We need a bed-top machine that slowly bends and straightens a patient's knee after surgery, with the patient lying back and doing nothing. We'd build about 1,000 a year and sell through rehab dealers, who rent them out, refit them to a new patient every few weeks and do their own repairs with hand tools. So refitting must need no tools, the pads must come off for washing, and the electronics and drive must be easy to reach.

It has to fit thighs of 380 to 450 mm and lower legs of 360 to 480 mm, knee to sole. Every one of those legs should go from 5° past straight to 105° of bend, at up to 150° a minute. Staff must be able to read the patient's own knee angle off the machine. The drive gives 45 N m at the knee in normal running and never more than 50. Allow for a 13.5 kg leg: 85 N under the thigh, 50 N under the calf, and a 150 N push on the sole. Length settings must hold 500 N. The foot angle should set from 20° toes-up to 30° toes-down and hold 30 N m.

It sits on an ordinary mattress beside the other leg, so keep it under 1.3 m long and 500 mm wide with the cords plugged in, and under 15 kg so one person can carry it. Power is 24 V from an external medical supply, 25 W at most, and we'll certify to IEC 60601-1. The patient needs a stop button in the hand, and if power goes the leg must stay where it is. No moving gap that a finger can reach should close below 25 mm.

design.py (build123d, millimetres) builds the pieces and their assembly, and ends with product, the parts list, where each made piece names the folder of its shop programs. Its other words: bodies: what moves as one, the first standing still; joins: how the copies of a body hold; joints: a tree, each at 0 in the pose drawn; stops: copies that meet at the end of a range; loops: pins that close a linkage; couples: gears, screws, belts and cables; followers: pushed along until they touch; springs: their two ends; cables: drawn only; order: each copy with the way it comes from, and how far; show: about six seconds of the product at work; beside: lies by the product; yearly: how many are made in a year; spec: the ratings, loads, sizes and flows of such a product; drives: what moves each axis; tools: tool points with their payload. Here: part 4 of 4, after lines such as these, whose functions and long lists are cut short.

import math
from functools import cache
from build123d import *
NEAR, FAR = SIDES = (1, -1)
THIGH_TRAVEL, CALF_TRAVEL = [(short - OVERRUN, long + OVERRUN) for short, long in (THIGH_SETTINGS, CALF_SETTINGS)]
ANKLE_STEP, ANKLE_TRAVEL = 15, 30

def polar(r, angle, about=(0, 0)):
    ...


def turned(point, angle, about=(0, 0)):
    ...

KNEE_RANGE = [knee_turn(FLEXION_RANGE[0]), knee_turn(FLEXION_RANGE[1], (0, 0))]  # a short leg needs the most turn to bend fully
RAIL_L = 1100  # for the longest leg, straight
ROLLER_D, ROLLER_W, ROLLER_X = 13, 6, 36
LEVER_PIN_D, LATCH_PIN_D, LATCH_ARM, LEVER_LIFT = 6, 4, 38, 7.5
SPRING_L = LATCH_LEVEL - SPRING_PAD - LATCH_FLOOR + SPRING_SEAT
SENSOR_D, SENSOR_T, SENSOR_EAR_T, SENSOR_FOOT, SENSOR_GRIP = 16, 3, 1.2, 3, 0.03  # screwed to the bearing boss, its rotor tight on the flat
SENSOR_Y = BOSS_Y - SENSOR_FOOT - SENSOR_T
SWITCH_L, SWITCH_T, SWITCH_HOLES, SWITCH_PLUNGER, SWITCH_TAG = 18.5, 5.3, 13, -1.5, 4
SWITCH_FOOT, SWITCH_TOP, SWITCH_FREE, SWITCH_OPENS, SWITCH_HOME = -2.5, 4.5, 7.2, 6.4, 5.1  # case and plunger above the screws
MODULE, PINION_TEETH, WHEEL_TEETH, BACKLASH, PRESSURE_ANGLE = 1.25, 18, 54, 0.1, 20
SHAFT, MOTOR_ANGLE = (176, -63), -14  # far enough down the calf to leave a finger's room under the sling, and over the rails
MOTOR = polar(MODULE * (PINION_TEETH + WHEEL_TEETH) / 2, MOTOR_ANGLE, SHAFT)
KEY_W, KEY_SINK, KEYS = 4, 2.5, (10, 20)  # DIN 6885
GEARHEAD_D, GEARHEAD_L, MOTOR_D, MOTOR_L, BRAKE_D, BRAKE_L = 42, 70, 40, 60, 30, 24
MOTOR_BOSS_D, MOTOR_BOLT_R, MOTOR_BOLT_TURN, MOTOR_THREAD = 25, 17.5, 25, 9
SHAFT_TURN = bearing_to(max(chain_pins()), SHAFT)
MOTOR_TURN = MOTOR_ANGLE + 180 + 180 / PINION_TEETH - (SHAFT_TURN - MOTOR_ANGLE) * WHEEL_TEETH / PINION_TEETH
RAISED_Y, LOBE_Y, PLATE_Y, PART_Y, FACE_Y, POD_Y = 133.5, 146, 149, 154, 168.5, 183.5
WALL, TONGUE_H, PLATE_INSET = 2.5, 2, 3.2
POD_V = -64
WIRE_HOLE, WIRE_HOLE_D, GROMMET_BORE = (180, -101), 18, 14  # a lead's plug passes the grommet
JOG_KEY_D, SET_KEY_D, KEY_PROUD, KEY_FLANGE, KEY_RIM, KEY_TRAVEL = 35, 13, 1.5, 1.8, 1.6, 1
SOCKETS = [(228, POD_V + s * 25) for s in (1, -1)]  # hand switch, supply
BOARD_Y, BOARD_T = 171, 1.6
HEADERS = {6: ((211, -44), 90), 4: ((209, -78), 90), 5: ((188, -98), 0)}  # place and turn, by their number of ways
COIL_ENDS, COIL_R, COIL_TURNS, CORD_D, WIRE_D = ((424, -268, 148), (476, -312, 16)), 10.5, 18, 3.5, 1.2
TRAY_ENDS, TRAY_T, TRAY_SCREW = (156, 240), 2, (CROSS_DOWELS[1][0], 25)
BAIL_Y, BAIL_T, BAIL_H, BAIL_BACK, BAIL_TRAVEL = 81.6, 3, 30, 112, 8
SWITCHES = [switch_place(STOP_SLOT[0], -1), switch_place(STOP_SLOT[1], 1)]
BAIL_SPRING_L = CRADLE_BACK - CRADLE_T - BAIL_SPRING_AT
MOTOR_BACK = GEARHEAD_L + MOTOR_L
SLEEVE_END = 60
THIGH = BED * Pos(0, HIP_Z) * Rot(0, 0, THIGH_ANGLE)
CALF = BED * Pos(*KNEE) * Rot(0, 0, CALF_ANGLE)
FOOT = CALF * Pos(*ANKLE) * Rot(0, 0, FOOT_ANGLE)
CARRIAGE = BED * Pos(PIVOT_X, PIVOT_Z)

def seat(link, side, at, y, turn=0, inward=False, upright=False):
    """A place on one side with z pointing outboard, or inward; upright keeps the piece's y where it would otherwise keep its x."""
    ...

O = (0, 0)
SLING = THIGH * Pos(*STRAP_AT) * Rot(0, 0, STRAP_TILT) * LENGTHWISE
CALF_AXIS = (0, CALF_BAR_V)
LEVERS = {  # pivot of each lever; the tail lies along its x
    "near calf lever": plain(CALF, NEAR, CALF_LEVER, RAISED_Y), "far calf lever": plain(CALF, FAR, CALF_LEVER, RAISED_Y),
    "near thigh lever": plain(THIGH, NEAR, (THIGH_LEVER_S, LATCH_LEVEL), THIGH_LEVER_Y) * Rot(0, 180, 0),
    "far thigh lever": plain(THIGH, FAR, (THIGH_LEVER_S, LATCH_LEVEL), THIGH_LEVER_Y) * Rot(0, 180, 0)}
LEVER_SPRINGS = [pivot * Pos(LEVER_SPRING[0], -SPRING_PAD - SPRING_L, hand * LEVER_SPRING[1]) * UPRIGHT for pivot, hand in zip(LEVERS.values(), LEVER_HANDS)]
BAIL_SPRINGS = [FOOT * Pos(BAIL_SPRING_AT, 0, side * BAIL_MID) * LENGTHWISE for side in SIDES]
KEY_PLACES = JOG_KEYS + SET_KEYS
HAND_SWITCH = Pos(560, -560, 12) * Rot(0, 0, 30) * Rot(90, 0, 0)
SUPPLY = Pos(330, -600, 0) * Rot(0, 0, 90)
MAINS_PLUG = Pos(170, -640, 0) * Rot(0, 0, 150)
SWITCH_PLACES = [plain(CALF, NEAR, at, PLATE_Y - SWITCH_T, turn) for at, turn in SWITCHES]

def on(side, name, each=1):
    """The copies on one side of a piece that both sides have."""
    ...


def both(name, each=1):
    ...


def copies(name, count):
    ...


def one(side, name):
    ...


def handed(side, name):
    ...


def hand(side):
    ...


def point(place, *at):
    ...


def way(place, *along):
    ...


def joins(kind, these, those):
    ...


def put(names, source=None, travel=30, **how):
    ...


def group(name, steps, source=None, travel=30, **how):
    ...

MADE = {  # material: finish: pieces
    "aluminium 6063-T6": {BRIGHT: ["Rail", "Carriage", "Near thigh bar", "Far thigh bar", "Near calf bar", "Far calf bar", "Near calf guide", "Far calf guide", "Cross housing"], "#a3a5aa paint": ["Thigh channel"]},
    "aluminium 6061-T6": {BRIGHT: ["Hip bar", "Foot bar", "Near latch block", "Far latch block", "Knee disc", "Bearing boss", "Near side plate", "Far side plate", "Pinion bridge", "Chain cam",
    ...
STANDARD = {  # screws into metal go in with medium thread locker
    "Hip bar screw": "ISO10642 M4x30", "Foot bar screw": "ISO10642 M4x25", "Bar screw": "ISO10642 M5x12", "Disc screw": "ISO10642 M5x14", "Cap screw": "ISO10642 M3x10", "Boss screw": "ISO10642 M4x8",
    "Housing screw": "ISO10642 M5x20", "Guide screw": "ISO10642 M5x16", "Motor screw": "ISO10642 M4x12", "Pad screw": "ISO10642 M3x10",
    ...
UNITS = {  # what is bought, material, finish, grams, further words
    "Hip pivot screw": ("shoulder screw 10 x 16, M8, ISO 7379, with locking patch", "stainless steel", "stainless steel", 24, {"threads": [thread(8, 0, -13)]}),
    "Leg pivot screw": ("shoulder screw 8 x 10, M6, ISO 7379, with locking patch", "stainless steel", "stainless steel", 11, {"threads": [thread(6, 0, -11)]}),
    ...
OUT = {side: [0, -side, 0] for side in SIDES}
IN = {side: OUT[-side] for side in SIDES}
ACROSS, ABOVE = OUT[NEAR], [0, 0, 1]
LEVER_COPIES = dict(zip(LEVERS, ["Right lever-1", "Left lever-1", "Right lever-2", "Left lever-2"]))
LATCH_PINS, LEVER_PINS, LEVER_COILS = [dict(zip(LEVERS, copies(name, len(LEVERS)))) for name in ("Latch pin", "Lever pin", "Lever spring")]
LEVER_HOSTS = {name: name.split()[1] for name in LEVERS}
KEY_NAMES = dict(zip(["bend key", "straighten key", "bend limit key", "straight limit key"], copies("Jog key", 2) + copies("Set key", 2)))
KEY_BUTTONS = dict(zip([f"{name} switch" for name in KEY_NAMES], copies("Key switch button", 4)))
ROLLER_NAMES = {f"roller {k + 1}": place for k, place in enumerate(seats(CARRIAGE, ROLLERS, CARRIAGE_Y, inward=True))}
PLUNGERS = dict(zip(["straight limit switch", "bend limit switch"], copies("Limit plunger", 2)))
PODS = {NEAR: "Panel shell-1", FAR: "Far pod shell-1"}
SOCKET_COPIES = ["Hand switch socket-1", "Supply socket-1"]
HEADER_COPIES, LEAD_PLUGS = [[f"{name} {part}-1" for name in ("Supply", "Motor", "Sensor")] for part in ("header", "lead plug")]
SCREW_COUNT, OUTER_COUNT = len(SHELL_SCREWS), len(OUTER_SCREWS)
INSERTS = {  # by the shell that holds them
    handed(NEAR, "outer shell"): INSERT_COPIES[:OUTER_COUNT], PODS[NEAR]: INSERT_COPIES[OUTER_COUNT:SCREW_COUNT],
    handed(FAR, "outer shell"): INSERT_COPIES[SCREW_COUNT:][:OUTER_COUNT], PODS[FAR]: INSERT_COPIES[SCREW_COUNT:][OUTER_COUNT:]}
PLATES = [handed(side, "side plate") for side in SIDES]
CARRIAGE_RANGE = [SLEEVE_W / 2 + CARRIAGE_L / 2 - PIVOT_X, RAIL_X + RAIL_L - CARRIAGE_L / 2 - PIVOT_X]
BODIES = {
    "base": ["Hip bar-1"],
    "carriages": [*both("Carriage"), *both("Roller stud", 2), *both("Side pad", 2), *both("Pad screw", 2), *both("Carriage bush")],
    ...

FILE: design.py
JOINS = [
    *joins("glue", both("Rubber foot", 3), ["Rail-1"] * 3 + ["Rail-2"] * 3), ["Cord clip-1", "Rail-1", "glue"], *joins("press", both("Carriage bush"), both("Carriage")), *joins("press", both("Hip bush"), both("Pivot block")),
    *[[pin, one(side, host), "press"] for side in SIDES for pin in on(side, "Block pin", 2) for host in ("Pivot block", "Thigh channel")],
    *joins("press", LATCH_PINS.values(), list(LEVER_COPIES.values())), *joins("press", LEVER_PINS.values(), PLATES + [handed(side, "latch block") for side in SIDES]),
    *joins("press", both("Stop pin"), both("Knee sprocket")), *joins("press", both("Ankle stop pin"), both("Leg plate")),
    *joins("press", both("Knee dowel") * 2, both("Knee stub") + both("Knee sprocket")), *joins("press", both("Housing dowel", 2), "Cross housing-1"),
    *[[bearing_ring, one(side, host), kind] for side in SIDES for name, host, kind in (("inner", "Knee stub", "press"), ("outer", "Bearing boss", "glue"))  # retaining compound
      for bearing_ring in on(side, f"Knee bearing {name} ring", 2)],
    *joins("press", both("Shaft bearing outer ring"), PLATES), ["Pinion bearing outer ring-1", "Pinion bridge-1", "press"], ["Sensor rotor-1", "Knee stub-1", "press"],
    *joins("press", [*both("Shaft bearing inner ring"), "Pinion bearing inner ring-1"], ["Cross shaft-1"] * 2 + ["Motor shaft-1"]),  # a push fit on the ground shaft, set with retaining compound
    *joins("press", ["Short key-1", "Long key-1", "Pinion key-1"], ["Cross shaft-1", "Cross shaft-1", "Motor shaft-1"]),
    *joins("glue", both("Hip sleeve"), "Hip bar-1"),
    *[[insert, shell, "press"] for shell, inserts in INSERTS.items() for insert in inserts],  # knurled, and melted in
    *joins("press", copies("Clinch nut", 4), "Foot cradle-1"),
    *joins("solder", copies("Key switch", 4) + copies("Lamp", 2) + HEADER_COPIES, "Control board-1"),
    *joins("press", LEAD_PLUGS, HEADER_COPIES),  # plugs with a friction lock, which pull out by hand
    *joins("glue", [handed(side, "knee scale") for side in SIDES], both("Knee disc")), *joins("glue", [handed(side, "ankle scale") for side in SIDES], "Foot cradle-1"),
    *joins("glue", both("Calf scale"), [handed(side, "calf bar") for side in SIDES]),
    *joins("glue", both("Pivot cap") + both("Ankle cap"), both("Leg plate") * 2), *joins("glue", ["Panel strip-1", "Socket plate-1"], "Panel shell-1"),
    *joins("linked", ["Thigh strap-1"] * 2, both("Strap loop")),
    *joins("glue", ["Seat tape-1", "Calf tape-1", "Calf tape-2", "Sole tape-1"], ["Hip bar-1", "Calf tray-1", "Calf tray-1", "Foot plate-1"]),
    *joins("sew", ["Seat tape-1", "Thigh strap-1", "Calf tape-1", "Calf tape-2", "Sole tape-1", "Boot tape-1", "Thigh fleece-1", "Boot lining-1"],
           ["Seat fleece-1", "Thigh sling-1", "Calf fleece-1", "Calf fleece-1", "Boot-1", "Boot-1", "Thigh sling-1", "Boot-1"])]


def hinge(name, host, moves, place, axis=ACROSS, **more):
    return {"name": name, "type": "hinge", "on": host, "moves": moves, "at": point(place, *O), "axis": axis, **more}


def slide(name, host, moves, place, along, travel, **more):
    return {"name": name, "type": "slide", "on": host, "moves": moves, "at": point(place, *O), "axis": way(place, *along), "range": list(travel), **more}


LATCHED = {"thigh length": 0, "calf length": 0}


def unlatched(link):
    """Both levers of one link are lifted; the brake and the other latch hold."""
    return {**{f"{hand(side)} {link} lever": LEVER_LIFT for side in SIDES}, "knee": 0, **{name: 0 for name in LATCHED if link not in name}}


JOINTS = [
    slide("carriage", "base", "carriages", CARRIAGE, (1, 0), CARRIAGE_RANGE, after=LATCHED),
    hinge("lower pivot", "carriages", "lower calf", CARRIAGE),  # it only swings as far as the frame takes it
    slide("calf length", "lower calf", "calf", CALF * Pos(*CALF_AXIS), (-1, 0), CALF_TRAVEL, after=unlatched("calf"), holds_by=[LATCH_PINS["near calf lever"], "Near calf bar-1"]),
    # Lengths that belong to no one leg end the swing early: the longest thigh with the shortest calf sets the foot on the bed
    hinge("knee", "calf", "thigh", CALF, range=KNEE_RANGE, after=LATCHED),
    slide("thigh length", "thigh", "lower thigh", THIGH, (-1, 0), THIGH_TRAVEL, after=unlatched("thigh"), holds_by=[LATCH_PINS["near thigh lever"], "Thigh channel-1"]),
    hinge("ankle", "lower calf", "foot", FOOT, range=[-ANKLE_TRAVEL, ANKLE_TRAVEL], after={"bail": BAIL_TRAVEL}, holds_by=["Bail-1", "Ankle hub-1"]),
    slide("bail", "foot", "bail", FOOT, (1, 0), (0, BAIL_TRAVEL)),
    *[hinge(name, "carriages", name, place) for name, place in ROLLER_NAMES.items()],
    hinge("cross shaft", "calf", "cross shaft", CALF * Pos(*SHAFT)), hinge("motor shaft", "calf", "motor shaft", CALF * Pos(*MOTOR)),
    *[hinge(name, LEVER_HOSTS[name], name, pivot, way(pivot, 0, 0, -1), range=[0, LEVER_LIFT]) for name, pivot in LEVERS.items()],
    *[slide(name, "calf", name, place, (0, -1), (0, SWITCH_FREE - SWITCH_HOME)) for name, place in zip(PLUNGERS, SWITCH_PLACES)],
    *[slide(name, "calf", name, seat(CALF, NEAR, at, POD_Y), (0, 0, -1), (0, KEY_TRAVEL)) for name, at in zip([*KEY_NAMES, *KEY_BUTTONS], 2 * KEY_PLACES)]]

STOPS = [{"joint": joint, "at": at, "between": [a, b]} for joint, at, a, b in [
    ("thigh length", THIGH_TRAVEL[0], "Thigh stop screw-2", "Near thigh bar-1"), ("thigh length", THIGH_TRAVEL[1], "Thigh stop screw-1", "Near thigh bar-1"),
    ("calf length", CALF_TRAVEL[0], "Leg screw-1", "Near calf guide-1"), ("calf length", CALF_TRAVEL[1], "Calf stop screw-1", "Near calf guide-1"),
    ("ankle", -ANKLE_TRAVEL, "Ankle stop pin-1", "Foot cradle-1"), ("ankle", ANKLE_TRAVEL, "Ankle stop pin-1", "Foot cradle-1"),
    ("bail", 0, "Bail screw-1", "Bail link-1"), ("bail", BAIL_TRAVEL, "Bail screw-1", "Bail link-1"),
    ("carriage", CARRIAGE_RANGE[0], "Carriage-1", "Hip sleeve-1"), ("carriage", CARRIAGE_RANGE[1], "Side pad-2", "Foot bar-1"),
    *[(name, 0, LATCH_PINS[name], channel) for name, channel in zip(LEVERS, [handed(side, "calf bar") for side in SIDES] + both("Thigh channel"))],
    *[(name, LEVER_LIFT, LEVER_COPIES[name], handed(side, part)) for name, (part, side) in zip(LEVERS, [(part, side) for part in ("calf guide", "latch block") for side in SIDES])],
    *[(name, 0, KEY_NAMES[name], "Panel shell-1") for name in KEY_NAMES], *[(name, KEY_TRAVEL, KEY_BUTTONS[name], switch) for name, switch in zip(KEY_BUTTONS, copies("Key switch", 4))]]]

def side_steps(side):
    """One side plate with all that goes on it before it meets the cross housing; each knee bearing is pressed by its inner ring."""
    out, inward, lever = OUT[side], IN[side], f"{hand(side)} calf lever"
    inboard, outboard = map(list, zip(on(side, "Knee bearing inner ring", 2), on(side, "Knee bearing outer ring", 2)))
    boss = [put(one(side, "Bearing boss")), put(one(side, "Bore circlip"), out)]
    stub = [put(one(side, "Knee stub")), put(one(side, "Knee sprocket"), inward, 40), put(one(side, "Knee dowel"), out), put(one(side, "Stop pin"), inward), put(outboard, inward)]
    sensors = [*[put([switch, plunger], inward) for switch, plunger in zip(copies("Limit switch", 2), copies("Limit plunger", 2))], put(copies("Switch screw", 4), inward),
               put(["Angle sensor-1", "Sensor rotor-1"], inward), put(copies("Sensor screw", 2), inward), put(copies("Grommet", 2), inward)]
    leg = [put(handed(side, "calf bar")), put(one(side, "Leg plate"), inward), put(on(side, "Leg screw", 3), out), put(one(side, "Calf scale"), way(CALF, 0, 1)),
           *group(f"{hand(side)} guide", [put(handed(side, "calf guide")), put(LEVER_COILS[lever], way(CALF, 0, 1))], way(CALF, -1, 0), 300), put(one(side, "Calf stop screw"), inward)]
    motor = [put(["Gearhead-1", "Motor-1", "Brake-1", "Motor shaft-1"], inward, 60), put(copies("Motor screw", 4), out)]
    return [put(handed(side, "side plate")), put(LEVER_PINS[lever], inward), *group(f"{hand(side)} boss", boss, out), put(on(side, "Boss screw", 3), out),
            *group(f"{hand(side)} stub", stub, out, 50), put(one(side, "Bearing spacer"), inward), put(inboard, inward), put(one(side, "Stub circlip"), inward),
            *(sensors if side == NEAR else motor), put(handed(side, "inner shell"), inward, 200), put(one(side, "Lobe screw"), inward),
            *group(lever, [put(LEVER_COPIES[lever]), put(LATCH_PINS[lever], inward)], inward, 50),
            *group(f"{hand(side)} leg", leg, inward, 200), put(on(side, "Guide screw", 4), out)]


def thigh_steps(side):
    out, inward, lever = OUT[side], IN[side], f"{hand(side)} thigh lever"
    strut = [put(one(side, "Thigh channel")), put(one(side, "Pivot block"), out), put(on(side, "Block pin", 2), way(THIGH, 0, 1), 45), put(one(side, "Hip bush"), inward)]
    latch = [put(handed(side, "latch block")), put(LEVER_PINS[lever], out), put(LEVER_COILS[lever], way(THIGH, 0, 1)), *group(lever, [put(LEVER_COPIES[lever]), put(LATCH_PINS[lever], out)], out, 50)]
    disc = [put(one(side, "Knee disc")), put(handed(side, "thigh bar"), out), put(on(side, "Bar screw", 3), inward), put(handed(side, "knee scale"), out),
            put(one(side, "Strap loop"), inward), put(on(side, "Loop screw", 2), inward),
            *group(f"{hand(side)} strut", strut, way(THIGH, -1, 0), 300), put(on(side, "Thigh stop screw", 2), out),
            *group(f"{hand(side)} latch", latch, inward, 50), put(on(side, "Block screw", 2), inward)]
    return [*group(f"{hand(side)} disc", disc, out), put(on(side, "Disc screw", 4), out), put(one(side, "Knee cap"), out), put(on(side, "Cap screw", 2), out)]


def cover_steps(side, shell):
    return group(shell.lower()[:-2], [put(shell), put(INSERTS[shell], IN[side])], OUT[side], 50)


def sides(name, each, ways, travel=30):
    return [put(on(side, name, each), ways[side], travel) for side in SIDES]


def rail_steps(side):
    studs = [put([stud, roller], IN[side]) for stud, roller in zip(on(side, "Roller stud", 2), on(side, "Roller", 2))]
    carriage = [put(one(side, "Carriage")), *studs, put(one(side, "Carriage bush"), OUT[side]), put(on(side, "Side pad", 2), IN[side]), put(on(side, "Pad screw", 2), OUT[side])]
    return [put(one(side, "Rail"), [1, 0, 0]), put(on(side, "Hip bar screw", 2), [-1, 0, 0], 40), put(one(side, "Hip sleeve"), OUT[side], 80), put(on(side, "Rubber foot", 3), [0, 0, -1]),
            *group(f"{hand(side)} carriage", carriage, [1, 0, 0], RAIL_L)]


BOARD_STEPS = [put("Control board-1"), *[put([switch, button], ACROSS) for switch, button in zip(copies("Key switch", 4), KEY_BUTTONS.values())], put(copies("Lamp", 2), ACROSS), put(HEADER_COPIES, IN[NEAR])]
PANEL_STEPS = [put("Panel shell-1"), put(INSERTS[PODS[NEAR]], IN[NEAR]), put(["Panel strip-1", "Socket plate-1"], ACROSS), put(SOCKET_COPIES, IN[NEAR]), put(copies("Socket nut", 2), ACROSS), put(list(KEY_NAMES.values()), IN[NEAR]),
               *group("board", BOARD_STEPS, IN[NEAR]), put(copies("Board screw", 4), IN[NEAR]), put(LEAD_PLUGS, IN[NEAR])]
CRADLE_STEPS = [put("Foot cradle-1"), put(copies("Clinch nut", 4), way(FOOT, 1, 0)), *[put(handed(side, "ankle scale"), OUT[side]) for side in SIDES],
                put("Foot plate-1", way(FOOT, 0, 1), 100), put(copies("Sole screw", 4), way(FOOT, -1, 0))]
FRAME_STEPS = [
    put("Cross housing-1"), *sides("Housing dowel", 2, OUT), *group("near side", side_steps(NEAR), OUT[NEAR], 60), *group("far side", side_steps(FAR), OUT[FAR], 200), *sides("Housing screw", 3, OUT),
    *[put(on(side, "Shaft bearing inner ring") + on(side, "Shaft bearing outer ring"), OUT[side]) for side in SIDES], put("Cross shaft-1", OUT[FAR], 380),
    *[put(name, path=[way(CALF, *polar(KEY_W, turn)), [30 * v for v in OUT[side]]]) for name, turn, side in (("Short key-1", SHAFT_TURN, NEAR), ("Long key-1", SHAFT_TURN, FAR), ("Pinion key-1", MOTOR_TURN, FAR))],
    *sides("Small sprocket", 1, OUT), put("Pinion-1", OUT[FAR]), put("Pinion circlip-1", OUT[FAR]), *sides("Chain shoe", 1, OUT), *sides("Chain cam", 1, OUT), *sides("Cam screw", 1, OUT),
    put(both("Knee chain"), in_place="opened"),  # each is closed by its connecting link
    put("Gear wheel-1", OUT[FAR]), *sides("Shaft circlip", 1, OUT),
    *group("bridge", [put("Pinion bridge-1"), put(["Pinion bearing inner ring-1", "Pinion bearing outer ring-1"], OUT[FAR])], OUT[FAR]), put(copies("Bridge screw", 2), OUT[FAR]),
    *cover_steps(NEAR, handed(NEAR, "outer shell")), *cover_steps(FAR, handed(FAR, "outer shell")), *[put(on(side, "Shell screw", SCREW_COUNT)[:OUTER_COUNT], IN[side], 60) for side in SIDES],
    *thigh_steps(NEAR), *thigh_steps(FAR),
    put("Calf tray-1", way(CALF, 0, 1), 150), put(both("Tray screw"), way(CALF, 0, 1)), put("Leg tie-1", way(CALF, 1, 0), 50), *sides("Tie screw", 2, IN),
    *group("cradle", CRADLE_STEPS, way(FOOT, 0, 1), 150), *sides("Ankle hub", 1, IN), *sides("Hub screw", 2, IN, 50), *sides("Ankle stop pin", 1, OUT), *sides("Ankle cap", 1, OUT),
    put("Bail-1", way(FOOT, 1, 0), 100), *sides("Bail link", 1, IN), *sides("Bail screw", 1, IN), *sides("Link screw", 2, IN),
    *[put(on(side, "Link nut", 2), path=[[10 * v for v in OUT[side]], way(FOOT, 0, 80)]) for side in SIDES], *sides("Bail spring", 1, IN)]
ORDER = [
    put("Hip bar-1"), *rail_steps(NEAR), *rail_steps(FAR), put("Cord clip-1", path=[[0, 0, -5], [0, -50, 0]]), put("Foot bar-1", [1, 0, 0]), put(both("Foot bar screw", 2), [1, 0, 0]),
    *group("frame", FRAME_STEPS, ABOVE, 150), *sides("Hip pivot screw", 1, OUT, 40), *sides("Leg pivot screw", 1, IN), *sides("Pivot cap", 1, OUT),
    *group("panel", PANEL_STEPS, OUT[NEAR], 50), *cover_steps(FAR, PODS[FAR]),
    *[put(on(side, "Shell screw", SCREW_COUNT)[OUTER_COUNT:], IN[side], 60) for side in SIDES], *sides("Pod screw", 1, OUT, 40),
    put("Seat tape-1", ABOVE), put("Seat fleece-1", ABOVE), put("Thigh strap-1", in_place="threaded"),
    *group("sling", [put("Thigh sling-1"), put("Thigh fleece-1", way(SLING, 0, 1), 200)], way(SLING, 0, 1), 220),
    put(copies("Calf tape", 2), way(CALF, 0, 1), 150), put("Calf fleece-1", way(CALF, 0, 1), 150), put("Sole tape-1", way(FOOT, -1, 0)),
    *group("boot", [put("Boot-1"), put("Boot lining-1", way(FOOT, 0, 1), 250), put("Boot tape-1", way(FOOT, -1, 0))], way(FOOT, 0, 1), 250),
    *[put([plug, sleeve], ACROSS) for plug, sleeve in zip(copies("Cord plug", 2), copies("Plug sleeve", 2))], put(["Hand switch-1", "Stop button-1"], ABOVE), put(["Power supply-1", "Mains plug-1"], ABOVE)]


def cable(d, colour, course, first, last):
    """course: (body, point) in turn; first and last: the ways it leaves and arrives."""
    points = [Vector(*at) for _, at in course]
    ways = [first, *[list(((b - a).normalized() + (c - b).normalized()).normalized()) for a, b, c in zip(points, points[1:], points[2:])], last]
    return {"d": d, "finish": f"{colour} rubber", "through": [[body, list(at), along] for (body, at), along in zip(course, ways)]}


def wire(colour, course, first, last=ACROSS):
    """A core inside the calf, through (u, v, y)."""
    return cable(WIRE_D, colour, [("calf", point(CALF, *at)) for at in course], first, last)


def contact(ways, k):
    """Where a core enters its plug under the board, and the point below it."""
    at, turn = HEADERS[ways]
    u, v = polar(2 * k + 1 - ways, turn, at)
    return [(u, v, BOARD_Y - 11), (u, v, BOARD_Y - 7.5)]


def cup(socket, pins, k):
    u, v = polar(2.7, 90 + 360 * k / pins, socket)
    return [(u, v, POD_Y - WALL - 10), (u, v, POD_Y - WALL - 16)]


def switch_tag(k, which):
    (at, turn), x = SWITCHES[k], which * SWITCH_TAG
    return [(*turned((x, SWITCH_FOOT - 3), turn, at), PLATE_Y - SWITCH_T / 2), (*turned((x, SWITCH_FOOT - 7), turn, at), BEHIND_PLATE + 2)], way(CALF, *polar(1, turn - 90))


def sensor_tag(k):
    return 3 * k - 3, -SENSOR_D / 2 - 2, SENSOR_Y + SENSOR_T / 2


def harness(k):
    """One of five cores that lie side by side behind the near plate, from the knee to the grommet in front of the guard."""
    u, v = polar(3, 72 * k + 180, WIRE_HOLE)
    return [*[(x, y + 1.5 * k - 3, BEHIND_PLATE) for x, y in HARNESS], (u - 7, v, BEHIND_PLATE + 1), (u, v, PLATE_Y - 2), (u, v, PART_Y + 1), *contact(5, k)]


def motor_lead(k, colour):
    """Two cores from the motor's tags and two from the brake's back."""
    u, v = polar(4, 240 - 30 * k, MOTOR)
    start = [(*polar(17.5, 180 * k + MOTOR_BOLT_TURN, MOTOR), MOTOR_BACK + 5 - PLATE_Y), (*polar(18, 180 * k + MOTOR_BOLT_TURN, MOTOR), MOTOR_BACK + BRAKE_L + 4 - PLATE_Y)]
    return wire(colour, [*(start if k < 2 else [(u, v, MOTOR_BACK + BRAKE_L - PLATE_Y)]), (u, v, 60), (u, v, PART_Y), *contact(4, k)], ACROSS)


def coil_course():
    top, foot = (Vector(*end) for end in COIL_ENDS)
    axis = Location(Plane(top, x_dir=(foot - top).cross(Vector(0, 0, 1)), z_dir=foot - top))
    return [("carriages", point(axis, *polar(COIL_R, 90 * k), (foot - top).length * k / (4 * COIL_TURNS))) for k in range(4 * COIL_TURNS + 1)]


BEHIND_PLATE = RAISED_Y + WALL + 3.5
HARNESS = [(58, -44), (96, -65), (132, -84), (160, -98)]
CORD_START = POD_Y - WALL + SLEEVE_END
# Supply: mains by plug and cord to the class II adapter; from there 24 V, 1.67 A by the supply cord and the 2-pin socket to J1.1 and J1.2, through fuse F1 (1.25 A) and diode D1.
# Logic: 5 V, 25 mA from regulator U1.
# Drive rail: 24 V through one pole of relay K1 (2 A), which closes on no load, and then through soft-start transistor Q5; the controller reads the contact back and won't start if it has welded.
# Stop: K1's coil and Q5's gate are fed through the button's break contact (J1.3, J1.4); K1 holds itself by its other pole, so only a new rising edge from the controller starts it again.
# Motor: H-bridge U3 (3.6 A), whose shunt limits it to 0.7 A and so the knee to 50 N m; J2.1 and J2.2, red and black cores through the cross housing.
# Brake, 0.15 A: transistor Q1 on the drive rail, J2.3 and J2.4, yellow and blue cores through the cross housing.
# Angle sensor: 5 V, wiper and ground on J3.1 to J3.3, to the controller's ADC, where an open core reads out of range; cores behind the side plate.
# Limit switches: J3.4 (bent) and J3.5 (straight) to the sensor's ground; an open one blocks the bridge's input for that way only, so the knee can turn back.
# Hand switch: its make contact on J1.5 and J1.6 tells the controller; coiled cord and 4-pin socket.
CABLES = [
    *[wire(colour, [*cup(SOCKETS[1], 2, k), (SOCKETS[1][0] + 4 - 2 * k, POD_V - 8, PART_Y + 5), (HEADERS[6][0][0] + 8 - 2 * k, POD_V + 8, PART_Y + 3), *contact(6, k)], IN[NEAR]) for k, colour in enumerate(("red", "black"))],
    *[wire(colour, [*cup(SOCKETS[0], 4, k), (HEADERS[6][0][0] + 8, HEADERS[6][0][1] + 2 * k, PART_Y + 3), *contact(6, k + 2)], IN[NEAR]) for k, colour in enumerate(("brown", "white", "green", "grey"))],
    *[motor_lead(k, colour) for k, colour in enumerate(("red", "black", "yellow", "blue"))],
    *[wire(colour, [sensor_tag(k), (10 + 2 * k, 1.5 * k - 25, BEHIND_PLATE), *harness(k)], way(CALF, 0, -1)) for k, colour in enumerate(("red", "white", "black"))],
    wire("orange", [*switch_tag(1, -1)[0], (52, -14, BEHIND_PLATE), *harness(3)], switch_tag(1, -1)[1]),
    wire("orange", [*switch_tag(0, 1)[0], (-20, -28, BEHIND_PLATE), (20, -34, BEHIND_PLATE + 2), *harness(4)], switch_tag(0, 1)[1]),
    wire("black", [*switch_tag(0, -1)[0], (-26, 4, BEHIND_PLATE), (-14, 7, BEHIND_PLATE), (-5, 9, BEHIND_PLATE), (12, 14, BEHIND_PLATE), *switch_tag(1, 1)[0][::-1]], switch_tag(0, -1)[1], [-v for v in switch_tag(1, 1)[1]]),
    wire("black", [*switch_tag(1, 1)[0], (28, 8, BEHIND_PLATE), (24, -12, BEHIND_PLATE), (8, -16, BEHIND_PLATE), sensor_tag(2)], switch_tag(1, 1)[1], way(CALF, 0, 1)),
    cable(CORD_D, "black", [("calf", point(CALF, *SOCKETS[0], CORD_START)), ("calf", point(CALF, SOCKETS[0][0] + 4, SOCKETS[0][1] - 8, CORD_START + 18)), *coil_course(),
                            ("base", [500, -420, CORD_D / 2]), ("base", point(HAND_SWITCH, 0, 0, 0))], ACROSS, way(HAND_SWITCH, 0, 0, 1)),
    cable(CORD_D, "black", [("calf", point(CALF, *SOCKETS[1], CORD_START)), ("calf", point(CALF, SOCKETS[1][0] + 8, SOCKETS[1][1] - 10, CORD_START + 20)), ("carriages", [452, -296, 12]),
                            ("base", [400, -430, CORD_D / 2]), ("base", point(SUPPLY, 57.5, 0, 16))], ACROSS, way(SUPPLY, -1, 0)),
    cable(5, "black", [("base", point(SUPPLY, -57.5, 0, 16)), ("base", [290, -720, 2.5]), ("base", point(MAINS_PLUG, -15, 0, 8))], way(SUPPLY, -1, 0), way(MAINS_PLUG, 1, 0))]

product = {
    "name": "Continuous passive motion machine for the knee",
    "yearly": 1000,
    "pieces": {
        **{name: {"folder": name.lower().replace(" ", "_"), "material": material, "finish": finish} for material, looks in MADE.items() for finish, names in looks.items() for name in names},
        **{name: {"bought": size, **({"finish": "stainless steel"} if "screw" in name else {})} for name, size in STANDARD.items()},
        **{name: {"bought": what, "material": material, "finish": finish, "grams": grams, **more} for name, (what, material, finish, grams, more) in UNITS.items()}},
    "bodies": BODIES,
    "joins": JOINS,
    "joints": JOINTS,
    "stops": STOPS,
    "loops": [{"between": ["base", "lower thigh"], "at": point(THIGH, *O), "axis": ACROSS}],  # the hip pivot
    "couples": [
        *[{"follows": "cross shaft", "drive": "knee", "between": [one(side, "Small sprocket"), one(side, "Knee sprocket")], "belt": one(side, "Knee chain")} for side in SIDES],
        {"follows": "motor shaft", "drive": "cross shaft", "ratio": -WHEEL_TEETH / PINION_TEETH, "between": ["Pinion-1", "Gear wheel-1"]},
        *[{"follows": name, "drive": "carriage", "ratio": math.degrees(2 / ROLLER_D), "between": [f"Roller-{k + 1}", f"Rail-{k // 2 + 1}"], "friction": True} for k, name in enumerate(ROLLER_NAMES)]],
    "followers": [
        *[{"joint": name, "between": [plunger, "Stop pin-1"], "toward": -1} for name, plunger in PLUNGERS.items()],
        *[{"joint": name, "between": [KEY_BUTTONS[name], key_cap], "toward": -1} for name, key_cap in zip(KEY_BUTTONS, KEY_NAMES.values())]],
    "springs": [
        *[{"copy": LEVER_COILS[name], "from": [LEVER_HOSTS[name], point(place, 0, 0, 0)], "to": [name, point(place, 0, 0, SPRING_L)]} for name, place in zip(LEVERS, LEVER_SPRINGS)],
        *[{"copy": copy, "from": ["bail", point(place, 0, 0, 0)], "to": ["foot", point(place, 0, 0, BAIL_SPRING_L)]} for copy, place in zip(both("Bail spring"), BAIL_SPRINGS)]],
    "drives": [{"joint": "knee", "by": ["Gearhead-1", "Motor shaft-1"], "rated": 45, "peak": 50, "speed": 2.5, "brake": True}],  # the gear motor's 7 N m would give 58; the current limit sets the peak
    "tools": [{"on": "Calf fleece-1", "at": point(CALF, TRAY_SCREW[0], 0), "payload_kg": 13.5}],  # the whole leg, which in use is shared between sling, tray, boot and hip
    "cables": CABLES,
    "order": ORDER,
    "show": [{"light": True, "seconds": 0.3}, *[{"move": {"knee": angle, **LATCHED}, "seconds": seconds} for angle, seconds in ((KNEE_RANGE[1], 1.4), (KNEE_RANGE[0], 3), (0, 1.7))]],
    "beside": ["Hand switch-1", "Stop button-1", "Power supply-1", "Mains plug-1"],
    "spec": {
        "grams": 11000,
        "volts": 24, "watts": 25,
        "loads": [{"on": "Thigh strap-1", "newtons": 85, "way": [0, 0, -1]}, {"on": "Calf tray-1", "newtons": 50, "way": [0, 0, -1]}, {"on": "Foot plate-1", "newtons": 150, "way": way(FOOT, 1, 0)},
                  {"joint": "knee", "newton_metres": 50}, {"joint": "ankle", "newton_metres": 30}, *[{"joint": name, "newtons": 500} for name in LATCHED]]}}
